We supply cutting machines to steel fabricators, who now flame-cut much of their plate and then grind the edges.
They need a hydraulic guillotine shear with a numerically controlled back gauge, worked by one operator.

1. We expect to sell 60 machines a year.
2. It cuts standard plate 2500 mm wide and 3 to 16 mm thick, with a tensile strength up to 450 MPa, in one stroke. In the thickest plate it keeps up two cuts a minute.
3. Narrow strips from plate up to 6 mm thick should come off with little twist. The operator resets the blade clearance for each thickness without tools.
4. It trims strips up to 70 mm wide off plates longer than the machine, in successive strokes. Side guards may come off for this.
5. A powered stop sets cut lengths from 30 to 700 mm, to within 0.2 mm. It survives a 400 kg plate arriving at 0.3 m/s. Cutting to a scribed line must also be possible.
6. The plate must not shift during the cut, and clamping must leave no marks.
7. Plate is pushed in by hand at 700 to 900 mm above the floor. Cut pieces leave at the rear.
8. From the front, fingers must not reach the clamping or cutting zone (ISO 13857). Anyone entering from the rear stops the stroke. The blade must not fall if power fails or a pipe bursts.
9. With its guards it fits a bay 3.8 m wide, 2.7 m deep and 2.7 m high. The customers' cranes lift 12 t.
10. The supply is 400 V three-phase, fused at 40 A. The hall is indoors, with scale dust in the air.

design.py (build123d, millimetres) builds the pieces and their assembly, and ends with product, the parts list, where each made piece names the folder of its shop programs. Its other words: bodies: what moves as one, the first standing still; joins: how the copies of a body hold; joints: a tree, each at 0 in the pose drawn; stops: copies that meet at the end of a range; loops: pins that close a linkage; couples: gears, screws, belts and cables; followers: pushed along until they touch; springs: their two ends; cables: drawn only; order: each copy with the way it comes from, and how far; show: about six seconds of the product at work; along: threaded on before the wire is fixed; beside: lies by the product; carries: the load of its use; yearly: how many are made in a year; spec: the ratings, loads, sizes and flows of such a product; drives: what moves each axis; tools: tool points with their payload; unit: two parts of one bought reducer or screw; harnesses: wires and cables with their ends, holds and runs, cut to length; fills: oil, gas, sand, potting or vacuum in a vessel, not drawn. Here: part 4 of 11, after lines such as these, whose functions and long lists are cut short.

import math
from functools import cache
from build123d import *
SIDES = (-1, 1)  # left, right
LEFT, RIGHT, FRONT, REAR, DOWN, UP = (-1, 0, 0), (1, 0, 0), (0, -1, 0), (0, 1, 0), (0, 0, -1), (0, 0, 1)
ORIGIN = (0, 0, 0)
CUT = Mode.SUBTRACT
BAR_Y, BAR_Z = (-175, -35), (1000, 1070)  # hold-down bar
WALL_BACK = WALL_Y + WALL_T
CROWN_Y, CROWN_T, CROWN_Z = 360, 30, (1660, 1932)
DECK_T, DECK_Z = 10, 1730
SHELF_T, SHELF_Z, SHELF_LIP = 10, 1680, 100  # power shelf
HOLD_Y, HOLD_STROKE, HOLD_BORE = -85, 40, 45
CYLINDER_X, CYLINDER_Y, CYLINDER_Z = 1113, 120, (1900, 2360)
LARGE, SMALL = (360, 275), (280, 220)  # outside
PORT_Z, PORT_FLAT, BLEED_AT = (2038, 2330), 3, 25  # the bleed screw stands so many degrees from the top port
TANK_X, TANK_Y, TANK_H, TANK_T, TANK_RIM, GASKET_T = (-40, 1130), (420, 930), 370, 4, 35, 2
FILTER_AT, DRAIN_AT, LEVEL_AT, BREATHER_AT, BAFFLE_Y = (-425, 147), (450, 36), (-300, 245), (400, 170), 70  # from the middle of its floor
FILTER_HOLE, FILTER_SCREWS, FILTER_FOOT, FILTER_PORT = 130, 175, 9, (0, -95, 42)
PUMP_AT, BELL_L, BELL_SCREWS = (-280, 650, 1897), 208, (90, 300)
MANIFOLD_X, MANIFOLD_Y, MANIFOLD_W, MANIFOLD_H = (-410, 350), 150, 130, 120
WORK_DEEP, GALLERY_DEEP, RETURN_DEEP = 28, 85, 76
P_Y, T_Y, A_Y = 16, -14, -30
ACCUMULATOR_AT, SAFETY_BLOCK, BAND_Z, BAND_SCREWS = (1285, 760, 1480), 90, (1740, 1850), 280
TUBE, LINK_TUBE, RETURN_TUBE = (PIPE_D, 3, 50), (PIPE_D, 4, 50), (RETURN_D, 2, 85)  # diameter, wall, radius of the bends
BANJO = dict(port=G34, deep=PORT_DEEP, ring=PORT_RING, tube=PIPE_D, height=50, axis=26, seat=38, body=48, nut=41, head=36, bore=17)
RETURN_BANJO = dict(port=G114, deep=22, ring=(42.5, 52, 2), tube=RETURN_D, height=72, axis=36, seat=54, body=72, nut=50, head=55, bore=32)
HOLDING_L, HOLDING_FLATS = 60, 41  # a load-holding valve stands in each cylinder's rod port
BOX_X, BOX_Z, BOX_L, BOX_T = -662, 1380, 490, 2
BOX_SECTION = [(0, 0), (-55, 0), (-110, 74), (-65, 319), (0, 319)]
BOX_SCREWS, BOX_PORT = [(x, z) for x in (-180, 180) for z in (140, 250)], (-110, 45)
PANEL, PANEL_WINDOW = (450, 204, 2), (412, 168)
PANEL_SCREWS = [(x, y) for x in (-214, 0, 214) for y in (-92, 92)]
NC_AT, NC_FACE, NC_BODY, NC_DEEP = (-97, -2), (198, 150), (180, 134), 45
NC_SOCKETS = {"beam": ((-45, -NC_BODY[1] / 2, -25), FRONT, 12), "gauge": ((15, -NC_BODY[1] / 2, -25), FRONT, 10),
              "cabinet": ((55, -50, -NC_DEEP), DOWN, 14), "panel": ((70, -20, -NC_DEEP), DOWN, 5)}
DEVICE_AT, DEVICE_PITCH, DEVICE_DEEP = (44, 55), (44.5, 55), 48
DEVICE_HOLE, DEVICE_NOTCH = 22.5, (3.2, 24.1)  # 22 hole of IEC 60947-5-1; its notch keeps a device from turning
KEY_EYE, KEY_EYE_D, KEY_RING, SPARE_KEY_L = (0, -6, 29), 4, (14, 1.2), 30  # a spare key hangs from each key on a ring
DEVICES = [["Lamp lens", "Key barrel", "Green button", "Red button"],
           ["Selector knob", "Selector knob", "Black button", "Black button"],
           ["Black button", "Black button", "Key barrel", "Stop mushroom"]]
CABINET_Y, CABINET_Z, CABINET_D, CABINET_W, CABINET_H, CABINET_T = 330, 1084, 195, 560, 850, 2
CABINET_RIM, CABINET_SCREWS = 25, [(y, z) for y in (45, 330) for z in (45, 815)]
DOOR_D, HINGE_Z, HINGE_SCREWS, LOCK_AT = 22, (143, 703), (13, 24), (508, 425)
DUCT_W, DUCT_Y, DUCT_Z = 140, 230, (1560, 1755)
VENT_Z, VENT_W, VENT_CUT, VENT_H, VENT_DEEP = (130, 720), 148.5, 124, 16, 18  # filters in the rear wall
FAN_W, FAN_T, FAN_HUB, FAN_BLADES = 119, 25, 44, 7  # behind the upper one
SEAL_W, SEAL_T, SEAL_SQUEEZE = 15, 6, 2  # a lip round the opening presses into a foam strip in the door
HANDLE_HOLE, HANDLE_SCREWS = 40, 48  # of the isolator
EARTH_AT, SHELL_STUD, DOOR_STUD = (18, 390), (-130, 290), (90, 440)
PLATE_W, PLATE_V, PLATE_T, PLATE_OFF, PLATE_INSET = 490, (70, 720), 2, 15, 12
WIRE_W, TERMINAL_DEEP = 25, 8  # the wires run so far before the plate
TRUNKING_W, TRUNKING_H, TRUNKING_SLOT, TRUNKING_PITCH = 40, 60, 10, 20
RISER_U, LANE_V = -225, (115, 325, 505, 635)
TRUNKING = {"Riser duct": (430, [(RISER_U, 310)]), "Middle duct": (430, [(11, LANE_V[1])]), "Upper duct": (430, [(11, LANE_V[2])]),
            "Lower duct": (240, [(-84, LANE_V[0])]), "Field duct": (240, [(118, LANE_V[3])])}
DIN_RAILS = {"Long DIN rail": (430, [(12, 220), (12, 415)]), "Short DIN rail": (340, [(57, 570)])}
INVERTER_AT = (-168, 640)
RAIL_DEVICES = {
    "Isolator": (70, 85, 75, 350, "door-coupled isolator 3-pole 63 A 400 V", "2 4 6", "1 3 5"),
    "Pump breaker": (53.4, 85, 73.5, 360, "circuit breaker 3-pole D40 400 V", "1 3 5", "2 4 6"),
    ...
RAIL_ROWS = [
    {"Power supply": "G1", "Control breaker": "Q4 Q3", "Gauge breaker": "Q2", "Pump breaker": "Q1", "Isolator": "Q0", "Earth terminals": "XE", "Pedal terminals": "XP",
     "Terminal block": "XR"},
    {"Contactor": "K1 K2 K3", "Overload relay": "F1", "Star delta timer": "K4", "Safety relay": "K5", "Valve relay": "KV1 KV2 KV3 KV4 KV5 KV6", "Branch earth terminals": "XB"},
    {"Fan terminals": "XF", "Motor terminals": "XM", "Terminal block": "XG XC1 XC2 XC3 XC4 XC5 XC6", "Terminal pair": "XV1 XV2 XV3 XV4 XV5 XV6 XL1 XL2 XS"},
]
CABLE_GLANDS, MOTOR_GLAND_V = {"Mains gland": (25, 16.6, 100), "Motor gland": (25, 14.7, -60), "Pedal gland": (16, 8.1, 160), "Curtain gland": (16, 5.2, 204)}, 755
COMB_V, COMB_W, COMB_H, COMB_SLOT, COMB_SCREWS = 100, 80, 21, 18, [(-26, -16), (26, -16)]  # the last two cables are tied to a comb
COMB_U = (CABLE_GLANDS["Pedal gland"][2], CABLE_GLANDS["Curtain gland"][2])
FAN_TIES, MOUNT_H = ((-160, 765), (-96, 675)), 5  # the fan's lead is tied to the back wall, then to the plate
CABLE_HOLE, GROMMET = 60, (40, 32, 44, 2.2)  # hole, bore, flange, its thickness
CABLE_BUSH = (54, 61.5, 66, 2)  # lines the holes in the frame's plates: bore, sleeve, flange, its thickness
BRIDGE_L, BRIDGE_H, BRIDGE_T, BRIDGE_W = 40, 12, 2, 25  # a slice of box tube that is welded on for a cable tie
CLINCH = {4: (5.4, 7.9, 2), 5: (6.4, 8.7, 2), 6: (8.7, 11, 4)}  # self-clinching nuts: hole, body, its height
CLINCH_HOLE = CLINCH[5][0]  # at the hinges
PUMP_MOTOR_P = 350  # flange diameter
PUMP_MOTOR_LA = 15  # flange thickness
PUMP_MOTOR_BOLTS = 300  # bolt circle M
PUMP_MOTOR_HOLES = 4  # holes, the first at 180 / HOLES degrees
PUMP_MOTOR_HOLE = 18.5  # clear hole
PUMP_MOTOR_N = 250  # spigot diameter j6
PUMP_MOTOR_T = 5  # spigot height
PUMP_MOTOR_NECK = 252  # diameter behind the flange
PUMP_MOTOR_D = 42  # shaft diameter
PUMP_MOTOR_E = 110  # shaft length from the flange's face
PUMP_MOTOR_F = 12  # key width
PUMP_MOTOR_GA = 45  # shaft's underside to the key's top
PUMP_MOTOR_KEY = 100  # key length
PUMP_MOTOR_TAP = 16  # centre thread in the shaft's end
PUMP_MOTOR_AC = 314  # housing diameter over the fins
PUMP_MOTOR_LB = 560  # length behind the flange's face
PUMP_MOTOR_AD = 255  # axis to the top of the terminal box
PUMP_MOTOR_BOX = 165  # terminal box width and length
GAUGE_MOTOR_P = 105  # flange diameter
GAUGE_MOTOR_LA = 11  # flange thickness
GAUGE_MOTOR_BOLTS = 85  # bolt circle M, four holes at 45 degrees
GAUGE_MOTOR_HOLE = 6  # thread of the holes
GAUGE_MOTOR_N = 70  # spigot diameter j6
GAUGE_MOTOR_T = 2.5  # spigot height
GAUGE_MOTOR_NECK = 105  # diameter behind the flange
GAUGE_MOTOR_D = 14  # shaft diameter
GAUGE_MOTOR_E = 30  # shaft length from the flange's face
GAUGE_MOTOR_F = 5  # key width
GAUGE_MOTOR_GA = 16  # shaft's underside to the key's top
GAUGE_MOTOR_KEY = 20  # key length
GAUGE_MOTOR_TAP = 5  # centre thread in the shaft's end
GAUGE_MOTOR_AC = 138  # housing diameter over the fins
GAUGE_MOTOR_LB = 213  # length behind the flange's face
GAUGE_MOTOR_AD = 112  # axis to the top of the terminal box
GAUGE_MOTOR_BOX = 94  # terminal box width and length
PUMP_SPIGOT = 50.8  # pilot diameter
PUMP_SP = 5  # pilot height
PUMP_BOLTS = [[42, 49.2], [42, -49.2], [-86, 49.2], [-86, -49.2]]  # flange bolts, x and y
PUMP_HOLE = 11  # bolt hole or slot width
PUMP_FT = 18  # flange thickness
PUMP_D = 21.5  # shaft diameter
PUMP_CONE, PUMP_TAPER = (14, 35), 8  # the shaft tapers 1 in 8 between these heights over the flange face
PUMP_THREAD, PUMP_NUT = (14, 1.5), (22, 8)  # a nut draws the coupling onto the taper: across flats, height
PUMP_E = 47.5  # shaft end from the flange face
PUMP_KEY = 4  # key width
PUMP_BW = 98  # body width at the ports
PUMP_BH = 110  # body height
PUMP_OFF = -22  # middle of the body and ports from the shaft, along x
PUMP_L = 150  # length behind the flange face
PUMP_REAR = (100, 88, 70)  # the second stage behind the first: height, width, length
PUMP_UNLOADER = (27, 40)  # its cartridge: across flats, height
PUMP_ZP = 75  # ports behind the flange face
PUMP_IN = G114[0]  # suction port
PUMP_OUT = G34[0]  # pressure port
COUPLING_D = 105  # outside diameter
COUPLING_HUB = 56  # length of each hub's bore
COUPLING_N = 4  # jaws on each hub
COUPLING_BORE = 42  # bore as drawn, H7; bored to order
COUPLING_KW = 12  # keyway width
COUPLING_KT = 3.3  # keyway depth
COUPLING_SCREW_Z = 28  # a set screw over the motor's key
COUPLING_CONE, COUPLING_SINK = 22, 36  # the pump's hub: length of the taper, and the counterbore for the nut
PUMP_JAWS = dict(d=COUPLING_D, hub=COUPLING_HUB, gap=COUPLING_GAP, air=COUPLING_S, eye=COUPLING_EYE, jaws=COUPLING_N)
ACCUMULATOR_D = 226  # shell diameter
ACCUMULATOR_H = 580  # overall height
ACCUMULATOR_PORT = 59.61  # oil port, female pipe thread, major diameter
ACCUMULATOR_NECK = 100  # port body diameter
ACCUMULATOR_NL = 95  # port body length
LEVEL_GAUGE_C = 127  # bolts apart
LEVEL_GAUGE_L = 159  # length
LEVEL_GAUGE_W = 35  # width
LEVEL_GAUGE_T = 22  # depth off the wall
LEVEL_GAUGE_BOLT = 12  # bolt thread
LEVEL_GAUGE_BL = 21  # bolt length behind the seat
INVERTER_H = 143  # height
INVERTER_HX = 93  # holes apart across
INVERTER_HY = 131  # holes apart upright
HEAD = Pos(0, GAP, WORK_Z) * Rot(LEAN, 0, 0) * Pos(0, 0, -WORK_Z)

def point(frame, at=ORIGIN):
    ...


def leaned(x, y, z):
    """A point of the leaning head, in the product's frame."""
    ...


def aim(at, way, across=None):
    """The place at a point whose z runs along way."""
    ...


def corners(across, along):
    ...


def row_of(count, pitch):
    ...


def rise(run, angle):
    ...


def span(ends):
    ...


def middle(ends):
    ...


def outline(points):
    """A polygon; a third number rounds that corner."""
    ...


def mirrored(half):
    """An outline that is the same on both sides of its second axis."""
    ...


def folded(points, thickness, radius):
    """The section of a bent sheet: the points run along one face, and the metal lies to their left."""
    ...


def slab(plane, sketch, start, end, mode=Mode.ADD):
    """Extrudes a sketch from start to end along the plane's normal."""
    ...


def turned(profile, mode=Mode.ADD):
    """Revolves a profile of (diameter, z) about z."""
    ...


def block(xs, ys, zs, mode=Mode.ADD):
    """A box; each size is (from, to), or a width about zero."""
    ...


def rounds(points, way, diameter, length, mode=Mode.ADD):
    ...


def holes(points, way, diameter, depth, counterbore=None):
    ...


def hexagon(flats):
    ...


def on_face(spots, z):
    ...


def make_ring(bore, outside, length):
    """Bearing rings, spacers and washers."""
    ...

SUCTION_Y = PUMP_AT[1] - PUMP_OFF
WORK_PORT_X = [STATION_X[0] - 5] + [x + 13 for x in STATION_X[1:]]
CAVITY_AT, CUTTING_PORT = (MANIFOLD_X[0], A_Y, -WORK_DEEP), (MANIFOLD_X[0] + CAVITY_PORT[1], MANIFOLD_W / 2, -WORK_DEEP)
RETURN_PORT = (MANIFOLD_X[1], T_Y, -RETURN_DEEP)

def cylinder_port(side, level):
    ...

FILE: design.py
def held_port(side):
    """The outlet of a cylinder's load-holding valve."""
    return cylinder_port(side, 0) * Pos(0, 0, HOLDING_L)


MANIFOLD = HEAD * Pos(0, MANIFOLD_Y, DECK_Z + MANIFOLD_H)
TANK = Pos(middle(TANK_X), middle(TANK_Y), SHELF_Z)
LID = TANK * Pos(0, 0, TANK_H + GASKET_T)
FILTER = LID * Pos(*FILTER_AT, TANK_T)


def pipe_runs():
    """Each pipe: its first port, its corners, its last port, its tube."""
    axis = BANJO["axis"]
    left, right = MANIFOLD_X[0] - axis, MANIFOLD_X[1] + RETURN_BANJO["axis"]
    front, rear = (MANIFOLD_Y + side * (MANIFOLD_W / 2 + axis) for side in SIDES)
    work, gallery = (DECK_Z + MANIFOLD_H - deep for deep in (WORK_DEEP, GALLERY_DEEP))
    large, small = (CYLINDER_Y + size[0] / 2 - PORT_FLAT + axis for size in (LARGE, SMALL))
    well, lane, low, high, over, neck = CROWN_Y - 50, CROWN_Y + 25, 1968, 2030, 2075, 2190  # the pipes run in the well and over the crown plate
    pump, (_, tank_y, tank_z) = PUMP_AT[0] + PUMP_ZP, point(FILTER, FILTER_PORT)
    ax, ay, az = ACCUMULATOR_AT
    beside = ax - SAFETY_BLOCK / 2 - axis
    side_port = lambda station, side: MANIFOLD * aim((WORK_PORT_X[station], side * MANIFOLD_W / 2, -WORK_DEEP), (0, side, 0))
    lean = lambda *points: [leaned(*p) for p in points]
    return {
        "Pump pipe": (MANIFOLD * aim((MANIFOLD_X[0], P_Y, -GALLERY_DEEP), LEFT), lean((left, well, gallery), (pump, well, gallery), (pump, well, low)),
                      aim((pump, SUCTION_Y, PUMP_AT[2] + PUMP_BW / 2), UP), TUBE),
        "Return pipe": (MANIFOLD * aim(RETURN_PORT, RIGHT), lean((right, lane + 15, over - 6)) + [(right, tank_y, tank_z)], FILTER * aim(FILTER_PORT, FRONT), RETURN_TUBE),
        "Clamp pipe": (side_port(0, -1), lean((-130, front, work), (-130, WALL_BACK + 18, work)) + [(-130, HOLD_Y - 15, BAR_Z[1])], aim((0, HOLD_Y, BAR_Z[1]), UP), TUBE),
        "Left link pipe": (held_port(-1), lean((-120, large, PORT_Z[0]), (-120, rear, work)), side_port(1, 1), LINK_TUBE),
        "Charge pipe": (side_port(2, 1), lean((700, rear, work), (700, rear, low), (700, lane, low), (ax - 120, lane, low)) + [(ax - 120, 620, low), (ax - 120, 620, az)],
                        aim((ax, ay, az - SAFETY_BLOCK), DOWN), TUBE),
        "Lift pipe": (held_port(1), lean((beside, small, 2150)) + [(beside, 540, 2150), (beside, 540, az - SAFETY_BLOCK / 2)],
                      aim((ax - SAFETY_BLOCK / 2, ay, az - SAFETY_BLOCK / 2), LEFT), TUBE),
        "Right link pipe": (side_port(1, -1), lean((760, front, work), (760, lane, high), (CYLINDER_X - 70, lane, high), (CYLINDER_X - 35, small, neck)), cylinder_port(1, 1), LINK_TUBE),
        "Cutting pipe": (MANIFOLD * aim(CUTTING_PORT, REAR), lean((-780, rear, work), (-780, large, over), (100 - CYLINDER_X, large, over)), cylinder_port(-1, 1), TUBE),
    }


PIPES = pipe_runs()
BANJOS = {"Banjo": BANJO, "Return banjo": RETURN_BANJO}
BANJO_OF = {run: kind for run, (*_, tube_size) in PIPES.items() for kind, size in BANJOS.items() if size["tube"] == tube_size[0]}


def pipe_layout(name):
    """The places of a pipe's two banjos, each swivelled to the nearest corner, and its centre line."""
    first, bends, last, _ = PIPES[name]
    bends, banjos, size = list(bends), [], BANJOS[BANJO_OF[name]]
    for port, k in ((first, 0), (last, -1)):
        x, y, _ = point(port.inverse(), bends[k])
        bends[k] = point(port, (x, y, size["axis"]))
        banjos.append(port * Rot(0, 0, math.degrees(math.atan2(y, x))))
    start, end = (point(banjo, (size["seat"], 0, size["axis"])) for banjo in banjos)
    return banjos, [start, *bends, end]


def make_pipe(name):
    line, (diameter, wall, bend) = [Vector(p) for p in pipe_layout(name)[1]], PIPES[name][3]
    with BuildPart() as pipe:
        with BuildLine() as path:
            FilletPolyline(*[p - line[0] for p in line], radius=bend)
        with BuildSketch(Plane(ORIGIN, z_dir=line[1] - line[0])):
            Circle(diameter / 2)
            Circle(diameter / 2 - wall, mode=CUT)
        sweep(path=path.wire())
    return pipe.part


# ======== Control box

BOX_KNEE, BOX_BROW = BOX_SECTION[2:4]

BOX_FACE = aim((0, middle((BOX_KNEE[0], BOX_BROW[0])), middle((BOX_KNEE[1], BOX_BROW[1]))), (0, BOX_KNEE[1] - BOX_BROW[1], BOX_BROW[0] - BOX_KNEE[0]))
DEVICE_SPOTS = [(name, DEVICE_AT[0] + i * DEVICE_PITCH[0], DEVICE_AT[1] - k * DEVICE_PITCH[1]) for k, row in enumerate(DEVICES) for i, name in enumerate(row)]
NC_STUDS = corners(NC_BODY[0] + 10, NC_BODY[1] - 20)


def make_box_shell():
    with BuildPart() as shell:
        slab(Plane.YZ, folded(BOX_SECTION[::-1], BOX_T, BOX_T), -BOX_L / 2, BOX_L / 2)
        with Locations(BOX_FACE):
            block(*PANEL_WINDOW, (-BOX_T, 0), CUT)
            holes(on_face(PANEL_SCREWS, 0), DOWN, CLINCH[4][0], BOX_T)
    return shell.part


def make_box_cheek():
    with BuildPart() as cheek:
        with BuildSketch(Plane.YZ):
            add(outline([BOX_SECTION[0], *[(*p, 2 * BOX_T) for p in BOX_SECTION[1:-1]], BOX_SECTION[-1]]))
        extrude(amount=BOX_T / 2, both=True)
    return cheek.part


def make_box_back():
    with BuildPart() as back:
        block(BOX_L, (BOX_T, BOX_BROW[1] - BOX_T), (0, BOX_T))
        holes(on_face(BOX_SCREWS, 0), UP, 6.6, BOX_T)
        holes([(*BOX_PORT, 0)], UP, GROMMET[0], BOX_T)
    return back.part


def make_control_panel():
    with BuildPart() as panel:
        with BuildSketch():
            RectangleRounded(*PANEL[:2], 2)
            with Locations(NC_AT):
                Rectangle(NC_BODY[0] + 1, NC_BODY[1] + 1, mode=CUT)
        extrude(amount=PANEL[2])
        holes([(x, y, 0) for _, x, y in DEVICE_SPOTS], UP, DEVICE_HOLE, PANEL[2])
        with Locations(*[(x, y) for _, x, y in DEVICE_SPOTS]):
            block(DEVICE_NOTCH[0], (0, DEVICE_NOTCH[1] - DEVICE_HOLE / 2), (0, PANEL[2]), CUT)
        holes(on_face(PANEL_SCREWS + [(NC_AT[0] + x, NC_AT[1] + y) for x, y in NC_STUDS], 0), UP, 4.5, PANEL[2])
    return panel.part


def make_controller():
    with BuildPart() as controller:
        with BuildSketch():
            RectangleRounded(*NC_FACE, 5)
        extrude(amount=6)
        block(NC_FACE[0] - 14, NC_FACE[1] - 14, (4, 6), CUT)
        block(*NC_BODY, (-NC_DEEP, 0))
        for at, out, poles in NC_SOCKETS.values():
            with Locations(aim(at, out)):
                block(3.81 * poles + 1.5, 11.5, (-6.5, 0), CUT)
        rounds(on_face(NC_STUDS, 0), DOWN, 4, 9)
    return controller.part


def make_keypad():
    """Membrane with the number keys, four state lamps and a window for the display."""
    with BuildPart() as keypad:
        block(NC_FACE[0] - 14, NC_FACE[1] - 14, (0, 1))
        block((-74, 2), (-14, 50), (0, 1), CUT)
        with BuildSketch(Plane.XY.offset(1)):
            with Locations(*[(31 + 18 * i, 49 - 17 * k) for i in range(3) for k in range(4)], (31, -19)):
                RectangleRounded(14, 13, 2)
            with Locations((58, -19)):
                RectangleRounded(32, 13, 2)
            with Locations(*[(x - 36, -31) for x in row_of(4, 21)]):
                RectangleRounded(14, 9, 2)
        extrude(amount=0.8)
    return keypad.part


def make_display():
    with BuildPart() as display:
        block(76, 64, (0, 1.5))
        block(54, 54, (1, 1.5), CUT)
    return display.part


def make_key(width):
    with BuildPart() as key:
        with BuildSketch():
            RectangleRounded(width, 14, 3)
        extrude(amount=0.8)
    return key.part


def make_bezel():
    """22 device: the ring on the panel's front, with its threaded barrel."""
    with BuildPart() as bezel:
        turned([(0, -14), (22, -14), (22, 0), (29.5, 0), (29.5, 9), (27, 11), (23, 11), (23, 3), (0, 3)])
        block(DEVICE_NOTCH[0] - 0.2, (0, DEVICE_NOTCH[1] - DEVICE_HOLE / 2 - 0.2), (0.2 - PANEL[2], 0))
    return bezel.part


def make_contact_block(poles=2):
    with BuildPart() as contacts:
        rounds([ORIGIN], DOWN, 29, 14)
        block(30, 40, (-DEVICE_DEEP, -14))
        holes([(0, y, -DEVICE_DEEP) for y in row_of(poles, 8)], UP, 4, TERMINAL_DEEP)
        holes([ORIGIN], DOWN, 22, 13)
    return contacts.part


def make_operator(kind):
    """What the hand works, standing in the bezel."""
    with BuildPart() as operator:
        rounds([ORIGIN], UP, 22.6, 8)
        if kind == "lens":
            turned([(0, 8), (27, 8), (27, 16, 6), (0, 16)])
        elif kind == "knob":
            slab(Plane.XZ, outline([(-11, 8), (11, 8), (11, 22, 3), (-11, 22, 3)]), -3, 3)
        elif kind == "key":
            slab(Plane.YZ, outline([(-4, 8), (4, 8), (4, 14), (11, 17), (11, 36, 8), (-11, 36, 8), (-11, 17), (-4, 14)]), -1, 1)
            holes([(-1, *KEY_EYE[1:])], RIGHT, KEY_EYE_D, 2)
        elif kind == "mushroom":
            turned([(0, 8), (20, 8), (20, 16), (40, 18), (40, 30, 6), (18, 32), (18, 31), (0, 31)])
    return operator.part


def make_key_ring():
    with BuildPart() as ring:
        Torus(KEY_RING[0] / 2, KEY_RING[1] / 2)
    return ring.part


def make_spare_key():
    """It hangs by its eye, which is the origin."""
    with BuildPart() as key:
        slab(Plane.YZ, mirrored([(1.5, 5 - SPARE_KEY_L), (3.5, 8 - SPARE_KEY_L), (3.5, -11), (9, -8), (9, 5, 6)]), -1, 1)
        holes([(-1, 0, 0)], RIGHT, KEY_EYE_D, 2)
    return key.part


# ======== Cabinet; its origin is the lower front corner on the housing

DOOR_X = -CABINET_D - 1 - DOOR_D
HINGE_AT = (-CABINET_D - 0.5, -5)
LIP_X = DOOR_X + CABINET_T + SEAL_T - SEAL_SQUEEZE
RIM_SECTION = [(LIP_X, CABINET_RIM - CABINET_T), (-CABINET_D, CABINET_RIM - CABINET_T), (-CABINET_D, 0)]
END_RIM_L = CABINET_W - 2 * CABINET_RIM + 5 * CABINET_T  # of floor and roof, between the side walls' rims
PLATE_X = -CABINET_T - PLATE_OFF - PLATE_T
PLATE_SCREWS = [(u, middle(PLATE_V) + v) for u, v in corners(PLATE_W - 2 * PLATE_INSET, span(PLATE_V) - 2 * PLATE_INSET)]
MOTOR_PORT, TRUNK_PORT = (CABINET_W / 2 - CABLE_GLANDS["Motor gland"][2], MOTOR_GLAND_V), (-60, LANE_V[3])


def rail_spots():
    """Piece, tag, u and v of each device."""
    rails = [(u - length / 2, v) for length, spots in DIN_RAILS.values() for u, v in spots]
    for (edge, v), row in zip(rails, RAIL_ROWS):
        for name, tag in [("End clip", None), *[(name, tag) for name, tags in row.items() for tag in tags.split()], ("End clip", None)]:
            yield name, tag, edge + 5 + RAIL_DEVICES[name][0] / 2, v
            edge += RAIL_DEVICES[name][0]


def plate_places(name):
    """Of a kind of duct or rail, on the mounting plate."""
    return [Pos(u, v) * Rot(0, 0, 90 * (name == "Riser duct")) for u, v in {**TRUNKING, **DIN_RAILS}[name][1]]


def fixings(name):
    return [(x, 0) for x in row_of(2, {**TRUNKING, **DIN_RAILS}[name][0] - 80)]


ISOLATOR_AT = next((CABINET_W / 2 - u, v) for name, _, u, v in rail_spots() if name == "Isolator")


def make_cabinet_shell():
    with BuildPart() as shell:
        side = [*RIM_SECTION, (0, 0)]
        slab(Plane.XY, folded(side + [(x, CABINET_W - y) for x, y in side[::-1]], CABINET_T, CABINET_T), CABINET_T, CABINET_H - CABINET_T)
        with Locations(*[(0, CABINET_W / 2, z) for z in (0, CABINET_H)]):
            block((LIP_X, CABINET_T - CABINET_D), END_RIM_L, 2 * CABINET_RIM, CUT)
        holes([(0, y, z) for y, z in CABINET_SCREWS], LEFT, 11, CABINET_T)
        holes([(0, *EARTH_AT)], LEFT, 8.5, CABINET_T)
        holes([(0, *MOTOR_PORT)], LEFT, CABLE_GLANDS["Motor gland"][0] + 0.5, CABINET_T)
        holes([(PLATE_X - WIRE_W, 0, TRUNK_PORT[1])], REAR, GROMMET[0], CABINET_T)
        holes([(HINGE_AT[0] + HINGE_SCREWS[0], 0, z + v) for z in HINGE_Z for v in row_of(2, HINGE_SCREWS[1])], REAR, CLINCH_HOLE, CABINET_T)
        with Locations(*[(-CABINET_D / 2, CABINET_W, z) for z in VENT_Z]):
            block(VENT_CUT, (-CABINET_T, 0), VENT_CUT, CUT)
    return shell.part


def make_cabinet_end(side):
    """The floor (-1) or the roof (+1); its rim and lip close those of the side walls. The origin is in the outer face."""
    bend = 2 * CABINET_T
    with BuildPart() as end:
        with BuildSketch():
            RectangleRounded(CABINET_D, CABINET_W, bend, align=(Align.MAX, Align.CENTER))
            with Locations((-CABINET_D, 0)):
                Rectangle(3 * bend, END_RIM_L + bend, mode=CUT)
        extrude(amount=CABINET_T)
        slab(Plane.XZ, folded([*RIM_SECTION, (2 * bend - CABINET_D, 0)], CABINET_T, CABINET_T), -END_RIM_L / 2, END_RIM_L / 2)
        for name, (size, _, u) in CABLE_GLANDS.items():
            if side < 0 and name != "Motor gland":
                holes([(PLATE_X - WIRE_W, -u, 0)], UP, size + 0.5, CABINET_T)
    return end.part


def make_cable_duct():
    """A channel that leads the cables from the cabinet to the hole in the housing."""
    with BuildPart() as duct:
        slab(Plane.XZ, folded([(0, span(DUCT_Z)), (-DUCT_W, span(DUCT_Z)), (-DUCT_W, 0), (0, 0)], CABINET_T, CABINET_T), 0, CABINET_Y - DUCT_Y - CABINET_T)
    return duct.part


def make_duct_end():
    with BuildPart() as end:
        slab(Plane.XZ, outline([(0, 0), (0, span(DUCT_Z)), (-DUCT_W, span(DUCT_Z), 4), (-DUCT_W, 0, 4)]), -CABINET_T, 0)
    return end.part


def make_cabinet_door():
    """A pan with four folded edges; its origin is the lower front corner of the outer face."""
    bend = 2 * CABINET_T
    with BuildPart() as door:
        slab(Plane.XY, folded([(DOOR_D, CABINET_W), (0, CABINET_W), (0, 0), (DOOR_D, 0)], CABINET_T, CABINET_T), bend, CABINET_H - bend)
        slab(Plane.XZ, folded([(DOOR_D, CABINET_H), (0, CABINET_H), (0, 0), (DOOR_D, 0)], CABINET_T, CABINET_T), bend - CABINET_W, -bend)
        with Locations(*[(0, y, z) for y in (0, CABINET_W) for z in (0, CABINET_H)]):
            block((0, DOOR_D), 2 * bend + 1, 2 * bend + 1, CUT)  # corner reliefs
        holes([(0, *LOCK_AT)], RIGHT, DEVICE_HOLE, CABINET_T)
        holes([(0, *ISOLATOR_AT)], RIGHT, HANDLE_HOLE, CABINET_T)
        holes([(0, ISOLATOR_AT[0] + y, ISOLATOR_AT[1] + z) for y, z in corners(HANDLE_SCREWS, HANDLE_SCREWS)], RIGHT, CLINCH[4][0], CABINET_T)
        holes([(HINGE_AT[0] - HINGE_SCREWS[0] - DOOR_X, 0, z + v) for z in HINGE_Z for v in row_of(2, HINGE_SCREWS[1])], REAR, CLINCH_HOLE, CABINET_T)
    return door.part


def make_door_seal():
    """Stuck inside the door, and drawn free: the cabinet's lip stands in the middle of it."""
    inset = CABINET_RIM - (CABINET_T + SEAL_W) / 2
    with BuildPart() as seal:
        with BuildSketch():
            Rectangle(CABINET_W - 2 * inset, CABINET_H - 2 * inset)
            offset(amount=-SEAL_W, mode=CUT)
        extrude(amount=SEAL_T)
    return seal.part


def make_vent():
    """A slotted grille on a frame that snaps into the wall and takes the filter mat."""
    with BuildPart() as vent:
        block(VENT_W, VENT_W, (0, VENT_H))
        chamfer(vent.edges().group_by(Axis.Z)[-1], 0.4 * VENT_H)
        block(VENT_CUT - 1, VENT_CUT - 1, (-VENT_DEEP, 0))
        block(FAN_W, FAN_W, (0, VENT_H / 2), CUT)
        holes([ORIGIN], DOWN, FAN_W - 4, VENT_DEEP)
        with GridLocations(0, 12, 1, 8):
            block(0.85 * VENT_CUT, 6, (VENT_H / 2, VENT_H), CUT)
        for side in SIDES:
            slab(Plane.XZ, outline([(side * (VENT_CUT / 2 + x), z) for x, z in ((-1, -CABINET_T), (0.6, -CABINET_T), (-1, -10))]), -10, 10)  # catches
    return vent.part


def make_filter_mat():
    with BuildPart() as mat:
        block(FAN_W, FAN_W, (0, VENT_H / 2))
    return mat.part


def make_fan():
    """Frame, motor on four struts, and blades; it has the vent's origin."""
    front, back = -VENT_DEEP, -VENT_DEEP - FAN_T
    with BuildPart() as fan:
        block(FAN_W, FAN_W, (back, front))
        fillet(fan.edges().filter_by(Axis.Z), 6)
        holes([(0, 0, front)], DOWN, FAN_W - 4, FAN_T)
        rounds([(0, 0, front)], DOWN, FAN_HUB, FAN_T - 1)
        with PolarLocations(0, 2, 45, 180):
            block(FAN_W, 4, (front - 3, front))
        for k in range(FAN_BLADES):
            with Locations(Rot(0, 0, 360 * k / FAN_BLADES) * Pos(0, 0, back + 11) * Rot(35, 0, 0)):
                block((FAN_HUB / 2 - 4, FAN_W / 2 - 5), 24, 1.5)
    return fan.part


def make_grommet():
    hole, bore, flange, lip = GROMMET
    side = [(hole, 0), (flange, 0), (flange, lip, 0.4 * lip), (bore, lip, 0.2 * lip)]
    with BuildPart() as grommet:
        turned(side + [(d, -CABINET_T - z, *radius) for d, z, *radius in side[::-1]])
    return grommet.part


def make_clinch_nut(size):
    hole, body, height = CLINCH[size]
    with BuildPart() as nut:
        turned([(size, -0.9), (hole, -0.9), (hole, 0), (body, 0), (body, height), (size, height)])
    return nut.part


def make_earth_stud():
    with BuildPart() as stud:
        turned([(0, 0), (7.5, 0), (7.5, 1), (5.3, 1), (5.3, 2), (6, 2), (6, 15.4), (4.8, 16), (0, 16)])
    return stud.part


def make_hinge_leaf(side):
    """Leaf hinge 42 x 42, its pin along z: the fixed leaf (+x) has the outer knuckles and the pin."""
    with BuildPart() as leaf:
        block((0, side * 21), (0, 5), 42)
        Cylinder(5, 42)
        if side > 0:
            block(10.4, 12, 20.2, CUT)
            Cylinder(2.5, 42)
        else:
            for end in SIDES:
                block(10.4, 12, (end * 10, end * 22), CUT)
            Cylinder(2.55, 42, mode=CUT)
        with Locations(*[aim((side * HINGE_SCREWS[0], 0, z), FRONT) for z in row_of(2, HINGE_SCREWS[1])]):
            CounterSinkHole(2.75, 5.25, 5, 90)
    return leaf.part


def make_lock_body():
    with BuildPart() as body:
        turned([(14.1, -25), (22, -25), (22, 0), (28, 0), (26, 5), (14.1, 5)])
    return body.part


def make_lock_spindle():
    with BuildPart() as spindle:
        turned([(0, -25.2), (14, -25.2), (14, 5.1), (20, 5.1), (20, 9), (0, 9)])
        slab(Plane.YZ, outline([(-9, 9), (9, 9), (20, 26, 4), (-20, 26, 4)]), -3, 3)
    return spindle.part


def make_lock_tongue():
    """Its edges are ramps, which draw the door onto its seal."""
    with BuildPart() as tongue:
        slab(Plane.XY, outline([(-10, -10, 9), (40, -10, 4), (40, 10, 4), (-10, 10, 9)]), -4, 0)
        for side in SIDES:
            slab(Plane.YZ, outline([(side * 2, 0), (side * 10, 0), (side * 10, -3)]), 14, 40, CUT)
    return tongue.part


def make_panel_nut(thread):
    with BuildPart() as nut:
        slab(Plane.XY, hexagon(thread + 5), 0, 5)
        holes([ORIGIN], UP, thread, 5)
    return nut.part


def make_isolator_plate():
    with BuildPart() as plate:
        with BuildSketch():
            RectangleRounded(66, 66, 6)
        extrude(amount=8)
        rounds([ORIGIN], DOWN, HANDLE_HOLE - 1, 12)
        holes([(0, 0, -12)], UP, 16.2, 20)
        holes(on_face(corners(HANDLE_SCREWS, HANDLE_SCREWS), 0), UP, 4.5, 8)
    return plate.part


def make_isolator_handle():
    with BuildPart() as handle:
        turned([(10, -22), (19, -22), (19, -20), (16, -20), (16, 0), (50, 0), (50, 8), (0, 8), (0, -6), (10, -6)])
        slab(Plane.YZ, outline([(-30, 8), (30, 8), (30, 28, 6), (-30, 28, 6)]), -7, 7)
    return handle.part


def make_cable_gland(name):
    """Its seal is closed on the cable."""
    size, cable, _ = CABLE_GLANDS[name]
    with BuildPart() as gland:
        turned([(0, -10), (size, -10), (size, 6), (size + 4, 6), (size + 4, 28, 5), (0, 28)])
        slab(Plane.XY, hexagon(size + 5), 0, 6)
        holes([(0, 0, -10)], UP, cable, 38, (size - 6, 16))
    return gland.part


def make_plate_post():
    return make_ring(6, 16, PLATE_OFF)


def make_tie_comb():
    """A Z of sheet; each cable lies on its shelf between two slots for a tie."""
    with BuildPart() as comb:
        slab(Plane.YZ, folded([(-24, 0), (0, 0), (0, COMB_H - PLATE_T), (COMB_SLOT + 10, COMB_H - PLATE_T)], PLATE_T, PLATE_T), -COMB_W / 2, COMB_W / 2)
        with BuildSketch(Plane.XY.offset(COMB_H)):
            with Locations(*[(u + side * 6, COMB_SLOT) for u in row_of(2, span(COMB_U)) for side in SIDES]):
                SlotOverall(10, 3, rotation=90)
        extrude(amount=-PLATE_T, mode=CUT)
        holes(on_face(COMB_SCREWS, 0), UP, 4.5, PLATE_T)
    return comb.part


def make_tie_mount():
    """The cable runs along x."""
    with BuildPart() as mount:
        block(20, 20, (0, 1.5))
        block(10, 8, (0, MOUNT_H))
        block(5, 8, (1.5, MOUNT_H - 1.2), CUT)
    return mount.part


def make_mounting_plate():
    with BuildPart() as plate:
        block(PLATE_W, PLATE_V, (-PLATE_T, 0))
        holes(on_face(PLATE_SCREWS, 0), DOWN, 6.6, PLATE_T)
        holes([point(place, spot) for name in (*TRUNKING, *DIN_RAILS) for place in plate_places(name) for spot in fixings(name)], DOWN, 4, PLATE_T)
        holes([(INVERTER_AT[0] + u, INVERTER_AT[1] + v, 0) for u, v in corners(INVERTER_HX, INVERTER_HY)], DOWN, 4, PLATE_T)
        holes([(middle(COMB_U) + u, COMB_V + v, 0) for u, v in COMB_SCREWS], DOWN, 4, PLATE_T)
    return plate.part


def make_din_rail(name):
    """DIN rail 35 x 7.5."""
    length = DIN_RAILS[name][0]
    with BuildPart() as rail:
        slab(Plane.YZ, mirrored([(13.5, 0), (13.5, 6.5), (17.5, 6.5), (17.5, 7.5), (12.5, 7.5), (12.5, 1)]), -length / 2, length / 2)
        holes(on_face(fixings(name), 0), UP, 4.5, 1)
    return rail.part


def duct_opening(duct, u, gap):
    """Where the wires of terminals at u pass the duct's wall: the nearest slot, or the gap of a finger that is broken out."""
    length, ((centre, _),) = TRUNKING[duct]
    return min((centre + x for x in row_of(length // TRUNKING_PITCH - gap, TRUNKING_PITCH)), key=lambda opening: abs(opening - u))


def needs_gap(duct, device):
    """Wide devices, and the jacketed cables that go out to the machine."""
    return RAIL_DEVICES[device][0] > 1.5 * TRUNKING_PITCH or (duct, device) == ("Field duct", "Terminal pair")


def make_trunking(name):
    """Slotted wiring duct; its fingers are broken out where thick bundles or other ducts meet it."""
    centre, lane = TRUNKING[name][1][0]
    beside = [(u, v) for u, v in [INVERTER_AT] + [spot for device, _, *spot in rail_spots() if needs_gap(name, device)] if abs(v - lane) < INVERTER_H and abs(u - centre) < TRUNKING[name][0] / 2]
    length, side, top = TRUNKING[name][0], TRUNKING_W / 2, TRUNKING_H - 1.5
    wall = [(0, -top), (0, -6), (-2, -5), (-2, -1.5), (-1.4, -1.5), (-2, 0), (-3.5, 0), (-3.5, -6), (-1.5, -7.5), (-1.5, 2 - top)]
    with BuildPart() as duct:
        slab(Plane.YZ, mirrored([(side + y, top + z) for y, z in wall]), -length / 2, length / 2)
        with GridLocations(TRUNKING_PITCH, 0, length // TRUNKING_PITCH, 1):
            block(TRUNKING_SLOT, TRUNKING_W, (10, top), CUT)
        if name == "Riser duct":
            with Locations(*[(v - lane, -side) for v in LANE_V[:3]]):
                block(TRUNKING_W + TRUNKING_SLOT, side, (10, top), CUT)
        elif beside:
            with Locations(*[(duct_opening(name, u, True) - centre, math.copysign(side, v - lane)) for u, v in beside]):
                block(TRUNKING_PITCH, side, (10, top), CUT)
        holes(on_face(fixings(name), 0), UP, 4.5, 2)
    return duct.part


def make_trunking_lid(name):
    length, side = TRUNKING[name][0], TRUNKING_W / 2
    skirt = [(0, 0), (0, -5.5), (-1.2, -5.5), (-1.9, -3), (-1.3, -3), (-1.3, -1.5)]
    with BuildPart() as lid:
        slab(Plane.YZ, mirrored([(side + y, TRUNKING_H + z) for y, z in skirt]), -length / 2, length / 2)
    return lid.part


def terminals(name, side):
    """Where the upper (+1) or lower (-1) terminals of a rail device open."""
    width, height = RAIL_DEVICES[name][:2]
    pins = RAIL_DEVICES[name][-2 if side > 0 else -1].split()
    return {pin: (width * x / len(pins), side * height / 2, WIRE_W) for pin, x in zip(pins, row_of(len(pins), 1))}


def terminal_bore(name, side):
    return min(8, round(0.85 * RAIL_DEVICES[name][0] / len(terminals(name, side)), 1))


def make_rail_device(name):
    """A stepped case whose foot snaps onto the rail; z = 0 is the mounting plate. Each terminal's screw lies in a well in the shoulder."""
    width, height, depth = RAIL_DEVICES[name][:3]
    shoulder = 0.75 * depth
    half = [(17.5, 7.5), (17.5, 6.5), (16.8, 6.5), (18, 3), (height / 2, 3), (height / 2, shoulder), (height / 2 - 12, shoulder), (height / 2 - 12, depth)]
    with BuildPart() as device:
        slab(Plane.YZ, mirrored(half), -width / 2, width / 2)
        for side in SIDES * (name != "End clip"):
            mouths, bore = terminals(name, side).values(), terminal_bore(name, side)
            holes(mouths, (0, -side, 0), bore, TERMINAL_DEEP)
            holes([(x, y - side * 6, shoulder) for x, y, _ in mouths], DOWN, bore, 4)
        if name == "Isolator":
            rounds([(0, 0, depth)], UP, 28, 8)
            block(6, 6, (depth, PLATE_X - DOOR_X - 4))  # shaft to the door's handle
        elif name.endswith("breaker") or "terminal" in name.lower():
            poles = len(terminals(name, 1))
            with GridLocations(width / poles, 0, poles - 1, 1):
                block(0.4, height, (depth - 1, depth), CUT)  # seams between the poles
            if name.endswith("breaker"):
                slab(Plane.YZ, outline([(-8, depth - 2), (6, depth - 2), (12, depth + 8), (7, depth + 10)]), 2 - width / 2, width / 2 - 2)  # toggle
        elif name == "Power supply":
            with GridLocations(0, 8, 1, 9):
                block(width - 16, 3, (depth - 2, depth), CUT)  # vents
        elif name == "Contactor":
            block(width / 2, 16, (depth - 4, depth), CUT)  # the armature's window
        elif name in ("Overload relay", "Star delta timer"):
            rounds([(0, 12, depth)], UP, 12, 3)  # setting dial
    return device.part


def make_tie_bridge():
    """The cable runs along x, and its tie goes through the tube."""
    with BuildPart() as bridge:
        block(BRIDGE_L, BRIDGE_W, (0, BRIDGE_H))
        block(BRIDGE_L - 2 * BRIDGE_T, BRIDGE_W, (BRIDGE_T, BRIDGE_H - BRIDGE_T), CUT)
    return bridge.part


def make_cable_bush():
    """Keeps the cables off a hole's edge, which squeezes its sleeve; its flange lies on z = 0."""
    bore, sleeve, flange, thickness = CABLE_BUSH
    with BuildPart() as bush:
        turned([(bore + 2, -DECK_T), (CABLE_HOLE - 1, -DECK_T), (sleeve, 2 - DECK_T), (sleeve, 0), (flange, 0), (flange, thickness),
                (bore + 2 * thickness, thickness), (bore, 0), (bore, 2 - DECK_T)])
    return bush.part


# ======== Bought units

def make_pump_motor_housing():
    front, back = -0.19 * PUMP_MOTOR_AC - PUMP_MOTOR_LA, -PUMP_MOTOR_LB + 0.4 * PUMP_MOTOR_AC  # the finned part
    with BuildPart() as housing:
        with BuildSketch(Plane.XY.offset(front)):
            Circle(PUMP_MOTOR_AC * 0.44)
            with PolarLocations(PUMP_MOTOR_AC * 0.45, 36):
                Rectangle(PUMP_MOTOR_AC * 0.1, PUMP_MOTOR_AC * 0.018)
            Circle(PUMP_MOTOR_AC / 2, mode=Mode.INTERSECT)
        extrude(amount=back - front)
        with Locations((0, 0, front)):
            Cylinder(PUMP_MOTOR_AC * 0.48, PUMP_MOTOR_AC * 0.12, align=(Align.CENTER, Align.CENTER, Align.MAX))  # front shield
            Cylinder(PUMP_MOTOR_NECK / 2, -front, align=(Align.CENTER, Align.CENTER, Align.MIN))
        with Locations((0, 0, -PUMP_MOTOR_LA / 2)):
            Cylinder(PUMP_MOTOR_P / 2, PUMP_MOTOR_LA)
        with Locations((0, 0, PUMP_MOTOR_T / 2)):
            Cylinder(PUMP_MOTOR_N / 2, PUMP_MOTOR_T)
        with PolarLocations(PUMP_MOTOR_BOLTS / 2, PUMP_MOTOR_HOLES, 180 / PUMP_MOTOR_HOLES):
            Cylinder(PUMP_MOTOR_HOLE / 2, 2 * PUMP_MOTOR_LA, mode=Mode.SUBTRACT)
        with Locations((0, PUMP_MOTOR_AD - 1, front - PUMP_MOTOR_BOX * 0.62)):
            Box(PUMP_MOTOR_BOX, PUMP_MOTOR_AD - PUMP_MOTOR_AC * 0.4, PUMP_MOTOR_BOX, align=(Align.CENTER, Align.MAX, Align.CENTER))  # terminal box
        with Locations((0, PUMP_MOTOR_AD - 4, front - PUMP_MOTOR_BOX * 0.62)):
            Box(PUMP_MOTOR_BOX + 4, 8, PUMP_MOTOR_BOX + 4)  # its lid
            with GridLocations(PUMP_MOTOR_BOX - 10, 0.1, 2, 1):
                with Locations((0, 4, PUMP_MOTOR_BOX / 2 - 5), (0, 4, 5 - PUMP_MOTOR_BOX / 2)):
                    Box(6, 2, 6, mode=Mode.SUBTRACT)  # screws, sunk
        with Locations(Location((PUMP_MOTOR_BOX / 2, (PUMP_MOTOR_AD + PUMP_MOTOR_AC / 2) / 2 - 4, front - PUMP_MOTOR_BOX * 0.62), (0, 90, 0))):
            Cylinder(PUMP_MOTOR_AD * 0.08, 6)  # cable entry, plugged
        Cylinder(PUMP_MOTOR_D / 2 + 0.1, 3 * PUMP_MOTOR_LB, mode=Mode.SUBTRACT)
    return housing.part


def make_pump_motor_cowl():
    with BuildPart() as cowl:
        with Locations((0, 0, -PUMP_MOTOR_LB)):
            Cylinder(PUMP_MOTOR_AC / 2, PUMP_MOTOR_AC * 0.4, align=(Align.CENTER, Align.CENTER, Align.MIN))
        fillet(cowl.edges().group_by(Axis.Z)[0], PUMP_MOTOR_AC * 0.05)
        with Locations((0, 0, 3 - PUMP_MOTOR_LB)):
            Cylinder(PUMP_MOTOR_AC * 0.47, PUMP_MOTOR_AC, align=(Align.CENTER, Align.CENTER, Align.MIN), mode=Mode.SUBTRACT)
        with BuildSketch(Plane.XY.offset(-PUMP_MOTOR_LB)):
            for k in (0.36, 0.3, 0.24, 0.18, 0.12):
                Circle(PUMP_MOTOR_AC * (k + 0.018))
                Circle(PUMP_MOTOR_AC * (k - 0.018), mode=Mode.SUBTRACT)
            with PolarLocations(0, 3):
                Rectangle(PUMP_MOTOR_AC, PUMP_MOTOR_AC * 0.04, mode=Mode.SUBTRACT)  # spokes
        extrude(amount=4, mode=Mode.SUBTRACT)  # air grille
    return cowl.part


def make_pump_motor_shaft():
    with BuildPart() as shaft:
        with Locations((0, 0, PUMP_MOTOR_E)):
            Cylinder(PUMP_MOTOR_D / 2, PUMP_MOTOR_E + PUMP_MOTOR_LB - 0.1 * PUMP_MOTOR_AC, align=(Align.CENTER, Align.CENTER, Align.MAX))
        chamfer(shaft.edges().group_by(Axis.Z)[-1], PUMP_MOTOR_D * 0.05)
        with Locations((0, PUMP_MOTOR_GA - PUMP_MOTOR_D / 2, PUMP_MOTOR_E / 2)):
            Box(PUMP_MOTOR_F, PUMP_MOTOR_D / 2, PUMP_MOTOR_KEY, align=(Align.CENTER, Align.MAX, Align.CENTER))  # key
        with Locations((0, 0, PUMP_MOTOR_E)):
            Cylinder(PUMP_MOTOR_TAP / 2, 4 * PUMP_MOTOR_TAP, mode=Mode.SUBTRACT)
        with Locations((0, 0, -PUMP_MOTOR_LB + 0.2 * PUMP_MOTOR_AC)):
            Cylinder(PUMP_MOTOR_AC * 0.1, PUMP_MOTOR_AC * 0.16)  # fan
            with PolarLocations(PUMP_MOTOR_AC * 0.22, 7):
                Box(PUMP_MOTOR_AC * 0.28, 3, PUMP_MOTOR_AC * 0.16)
    return shaft.part


def make_gauge_motor_housing():
    front, back = -0.19 * GAUGE_MOTOR_AC - GAUGE_MOTOR_LA, -GAUGE_MOTOR_LB + 0.4 * GAUGE_MOTOR_AC  # the finned part
    with BuildPart() as housing:
        with BuildSketch(Plane.XY.offset(front)):
            Circle(GAUGE_MOTOR_AC * 0.44)
            with PolarLocations(GAUGE_MOTOR_AC * 0.45, 36):
                Rectangle(GAUGE_MOTOR_AC * 0.1, GAUGE_MOTOR_AC * 0.018)
            Circle(GAUGE_MOTOR_AC / 2, mode=Mode.INTERSECT)
        extrude(amount=back - front)
        with Locations((0, 0, front)):
            Cylinder(GAUGE_MOTOR_AC * 0.48, GAUGE_MOTOR_AC * 0.12, align=(Align.CENTER, Align.CENTER, Align.MAX))  # front shield
            Cylinder(GAUGE_MOTOR_NECK / 2, -front, align=(Align.CENTER, Align.CENTER, Align.MIN))
        with Locations((0, 0, -GAUGE_MOTOR_LA / 2)):
            Cylinder(GAUGE_MOTOR_P / 2, GAUGE_MOTOR_LA)
        with Locations((0, 0, GAUGE_MOTOR_T / 2)):
            Cylinder(GAUGE_MOTOR_N / 2, GAUGE_MOTOR_T)
        with PolarLocations(GAUGE_MOTOR_BOLTS / 2, 4, 45):
            Cylinder(GAUGE_MOTOR_HOLE / 2, 2 * GAUGE_MOTOR_LA, mode=Mode.SUBTRACT)
        with Locations((0, GAUGE_MOTOR_AD - 1, front - GAUGE_MOTOR_BOX * 0.62)):
            Box(GAUGE_MOTOR_BOX, GAUGE_MOTOR_AD - GAUGE_MOTOR_AC * 0.4, GAUGE_MOTOR_BOX, align=(Align.CENTER, Align.MAX, Align.CENTER))  # terminal box
        with Locations((0, GAUGE_MOTOR_AD - 4, front - GAUGE_MOTOR_BOX * 0.62)):
            Box(GAUGE_MOTOR_BOX + 4, 8, GAUGE_MOTOR_BOX + 4)  # its lid
            with GridLocations(GAUGE_MOTOR_BOX - 10, 0.1, 2, 1):
                with Locations((0, 4, GAUGE_MOTOR_BOX / 2 - 5), (0, 4, 5 - GAUGE_MOTOR_BOX / 2)):
                    Box(6, 2, 6, mode=Mode.SUBTRACT)  # screws, sunk
        with Locations(Location((GAUGE_MOTOR_BOX / 2, (GAUGE_MOTOR_AD + GAUGE_MOTOR_AC / 2) / 2 - 4, front - GAUGE_MOTOR_BOX * 0.62), (0, 90, 0))):
            Cylinder(GAUGE_MOTOR_AD * 0.08, 6)  # cable entry, plugged
        Cylinder(GAUGE_MOTOR_D / 2 + 0.1, 3 * GAUGE_MOTOR_LB, mode=Mode.SUBTRACT)
    return housing.part


def make_gauge_motor_cowl():
    with BuildPart() as cowl:
        with Locations((0, 0, -GAUGE_MOTOR_LB)):
            Cylinder(GAUGE_MOTOR_AC / 2, GAUGE_MOTOR_AC * 0.4, align=(Align.CENTER, Align.CENTER, Align.MIN))
        fillet(cowl.edges().group_by(Axis.Z)[0], GAUGE_MOTOR_AC * 0.05)
        with Locations((0, 0, 3 - GAUGE_MOTOR_LB)):
            Cylinder(GAUGE_MOTOR_AC * 0.47, GAUGE_MOTOR_AC, align=(Align.CENTER, Align.CENTER, Align.MIN), mode=Mode.SUBTRACT)
        with BuildSketch(Plane.XY.offset(-GAUGE_MOTOR_LB)):
            for k in (0.36, 0.3, 0.24, 0.18, 0.12):
                Circle(GAUGE_MOTOR_AC * (k + 0.018))
                Circle(GAUGE_MOTOR_AC * (k - 0.018), mode=Mode.SUBTRACT)
            with PolarLocations(0, 3):
                Rectangle(GAUGE_MOTOR_AC, GAUGE_MOTOR_AC * 0.04, mode=Mode.SUBTRACT)  # spokes
        extrude(amount=4, mode=Mode.SUBTRACT)  # air grille
    return cowl.part


def make_gauge_motor_shaft():
    with BuildPart() as shaft:
        with Locations((0, 0, GAUGE_MOTOR_E)):
            Cylinder(GAUGE_MOTOR_D / 2, GAUGE_MOTOR_E + GAUGE_MOTOR_LB - 0.1 * GAUGE_MOTOR_AC, align=(Align.CENTER, Align.CENTER, Align.MAX))
        chamfer(shaft.edges().group_by(Axis.Z)[-1], GAUGE_MOTOR_D * 0.05)
        with Locations((0, GAUGE_MOTOR_GA - GAUGE_MOTOR_D / 2, GAUGE_MOTOR_E / 2)):
            Box(GAUGE_MOTOR_F, GAUGE_MOTOR_D / 2, GAUGE_MOTOR_KEY, align=(Align.CENTER, Align.MAX, Align.CENTER))  # key
        with Locations((0, 0, GAUGE_MOTOR_E)):
            Cylinder(GAUGE_MOTOR_TAP / 2, 4 * GAUGE_MOTOR_TAP, mode=Mode.SUBTRACT)
        with Locations((0, 0, -GAUGE_MOTOR_LB + 0.2 * GAUGE_MOTOR_AC)):
            Cylinder(GAUGE_MOTOR_AC * 0.1, GAUGE_MOTOR_AC * 0.16)  # fan
            with PolarLocations(GAUGE_MOTOR_AC * 0.22, 7):
                Box(GAUGE_MOTOR_AC * 0.28, 3, GAUGE_MOTOR_AC * 0.16)
    return shaft.part


def make_pump_housing():
    high = (Align.CENTER, Align.CENTER, Align.MAX)
    with BuildPart() as housing:
        with BuildSketch(Plane.XY.offset(-PUMP_FT)):  # flange
            with Locations(*[(x, y) for x, y in PUMP_BOLTS]):
                Circle(PUMP_HOLE * 1.15)
            Circle(PUMP_SPIGOT / 2 + 4)
            make_hull()
        extrude(amount=PUMP_FT)
        Cylinder(PUMP_SPIGOT / 2, PUMP_SP, align=(Align.CENTER, Align.CENTER, Align.MIN))
        Cylinder(PUMP_SPIGOT / 2 - 2, PUMP_FT, align=high)
        with BuildSketch(Plane.XY.offset(-PUMP_L)):
            with Locations((PUMP_OFF, 0)):
                RectangleRounded(PUMP_BH, PUMP_BW, PUMP_BW * 0.3)
        extrude(amount=PUMP_L - PUMP_FT)
        with BuildSketch(Plane.XY.offset(-PUMP_L)):  # second stage
            with Locations((PUMP_OFF, 0)):
                RectangleRounded(*PUMP_REAR[:2], PUMP_REAR[1] * 0.3)
        extrude(amount=-PUMP_REAR[2])
        slab(Plane(aim((PUMP_OFF, PUMP_REAR[1] / 2, -PUMP_L - PUMP_REAR[2] / 2), REAR)), hexagon(PUMP_UNLOADER[0]), 0, PUMP_UNLOADER[1])
        with Locations(*[(x, y, 0) for x, y in PUMP_BOLTS]):
            Cylinder(PUMP_HOLE / 2, PUMP_FT, align=high, mode=Mode.SUBTRACT)
        for s, d in ((-1, PUMP_IN), (1, PUMP_OUT)):
            with Locations(Location((PUMP_OFF, s * PUMP_BW / 2, -PUMP_ZP), (90, 0, 0))):
                Cylinder(d / 2, PUMP_BW * 0.4, mode=Mode.SUBTRACT)
        with Locations((0, 0, PUMP_SP)):
            Cylinder(PUMP_D / 2 + 0.1, PUMP_SP + PUMP_FT + 10, align=high, mode=Mode.SUBTRACT)
    return housing.part


def make_pump_shaft():
    (start, end), stud = PUMP_CONE, PUMP_THREAD[0]
    with BuildPart() as shaft:
        turned([(0, -PUMP_FT - 9.8), (PUMP_D, -PUMP_FT - 9.8), (PUMP_D, start), (PUMP_D - span(PUMP_CONE) / PUMP_TAPER, end), (stud, end), (stud, PUMP_E), (0, PUMP_E)])
        block(PUMP_KEY, (0, PUMP_D / 2 + 1.5), (start + 3, end - 3))  # key
    return shaft.part


def make_pump_nut():
    with BuildPart() as nut:
        slab(Plane.XY, hexagon(PUMP_NUT[0]), 0, PUMP_NUT[1])
        holes([ORIGIN], UP, PUMP_THREAD[0], PUMP_NUT[1])
    return nut.part


def jaw_ring(size, count, start, inner, play):
    """Sectors round the axis: a hub's jaws or the spider's arms."""
    diameter, half = size["d"], rise(size["d"], 45 / size["jaws"] - play)
    with BuildSketch() as ring:
        with PolarLocations(0, count, start):
            Polygon((0, 0), (diameter, -half), (diameter, half), align=None)
        Circle(diameter / 2, mode=Mode.INTERSECT)
        Circle(inner, mode=CUT)
    return ring.sketch

def make_jaw_hub(size, start=0):
    """Without its bore."""
    with BuildPart() as hub:
        rounds([ORIGIN], UP, size["d"], size["hub"])
        slab(Plane.XY, jaw_ring(size, size["jaws"], start, size["eye"] / 2 + 0.1 * size["d"], 0.3), size["hub"], size["hub"] + size["gap"] - size["air"])
    return hub.part


def make_coupling_hub():
    with BuildPart() as hub:
        add(make_jaw_hub(PUMP_JAWS))
        holes([ORIGIN], UP, COUPLING_BORE, COUPLING_HUB)
        block(COUPLING_KW, (0, COUPLING_BORE / 2 + COUPLING_KT), (0, COUPLING_HUB), CUT)
        holes([(0, 0, COUPLING_SCREW_Z)], REAR, 8, COUPLING_D / 2)
    return hub.part


def make_coupling_spider(size):
    low, high = size["hub"] + size["air"], size["hub"] + size["gap"] - size["air"]
    with BuildPart() as spider:
        slab(Plane.XY, jaw_ring(size, 2 * size["jaws"], 90 / size["jaws"], size["eye"] / 2, 0), low, high)
        rounds([(0, 0, low)], UP, size["eye"] + 0.2 * size["d"] - 0.6, high - low)
        holes([(0, 0, low)], UP, size["eye"], high - low)
    return spider.part


def make_coupling_other_hub():
    """Bored for the taper of a group 3 pump, which enters at z = 0."""
    small = PUMP_D - COUPLING_CONE / PUMP_TAPER
    with BuildPart() as hub:
        add(make_jaw_hub(PUMP_JAWS, 180 / COUPLING_N))
        turned([(0, 0), (PUMP_D, 0), (small, COUPLING_CONE), (COUPLING_SINK, COUPLING_CONE), (COUPLING_SINK, COUPLING_HUB), (0, COUPLING_HUB)], CUT)
        block(PUMP_KEY, (0, PUMP_D / 2 + 1.8), (0, COUPLING_CONE), CUT)
    return hub.part


def make_accumulator_shell():
    low = (Align.CENTER, Align.CENTER, Align.MIN)
    with BuildPart() as shell:
        with Locations((0, 0, ACCUMULATOR_NL - 8)):
            Cylinder(ACCUMULATOR_D / 2, ACCUMULATOR_H - ACCUMULATOR_NL - 42, align=low)
        fillet(shell.edges(), ACCUMULATOR_D * 0.36)
        Cylinder(ACCUMULATOR_NECK / 2, ACCUMULATOR_NL + 10, align=low)
        with Locations((0, 0, ACCUMULATOR_H - 60)):
            Cylinder(18, 60, align=low)  # gas valve under its cap
        Cylinder(ACCUMULATOR_PORT / 2, 24, align=low, mode=Mode.SUBTRACT)
    return shell.part


def make_level_gauge_gauge():
    with BuildPart() as gauge:
        Box(LEVEL_GAUGE_W, LEVEL_GAUGE_L, LEVEL_GAUGE_T - 5, align=(Align.CENTER, Align.CENTER, Align.MIN))
        fillet(gauge.edges().filter_by(Axis.Z), 8)
        with Locations((0, 0, LEVEL_GAUGE_T - 5)):
            Box(LEVEL_GAUGE_W * 0.5, LEVEL_GAUGE_C - 26, 4, mode=Mode.SUBTRACT)  # window
        with Locations((0, LEVEL_GAUGE_C / 2, 0), (0, -LEVEL_GAUGE_C / 2, 0)):
            Cylinder(LEVEL_GAUGE_BOLT / 2, LEVEL_GAUGE_BL, align=(Align.CENTER, Align.CENTER, Align.MAX))
        with BuildSketch(Plane.XY.offset(LEVEL_GAUGE_T - 5)):
            with Locations((0, LEVEL_GAUGE_C / 2), (0, -LEVEL_GAUGE_C / 2)):
                RegularPolygon(LEVEL_GAUGE_BOLT * 0.75, 6, major_radius=False)
        extrude(amount=5)
    return gauge.part
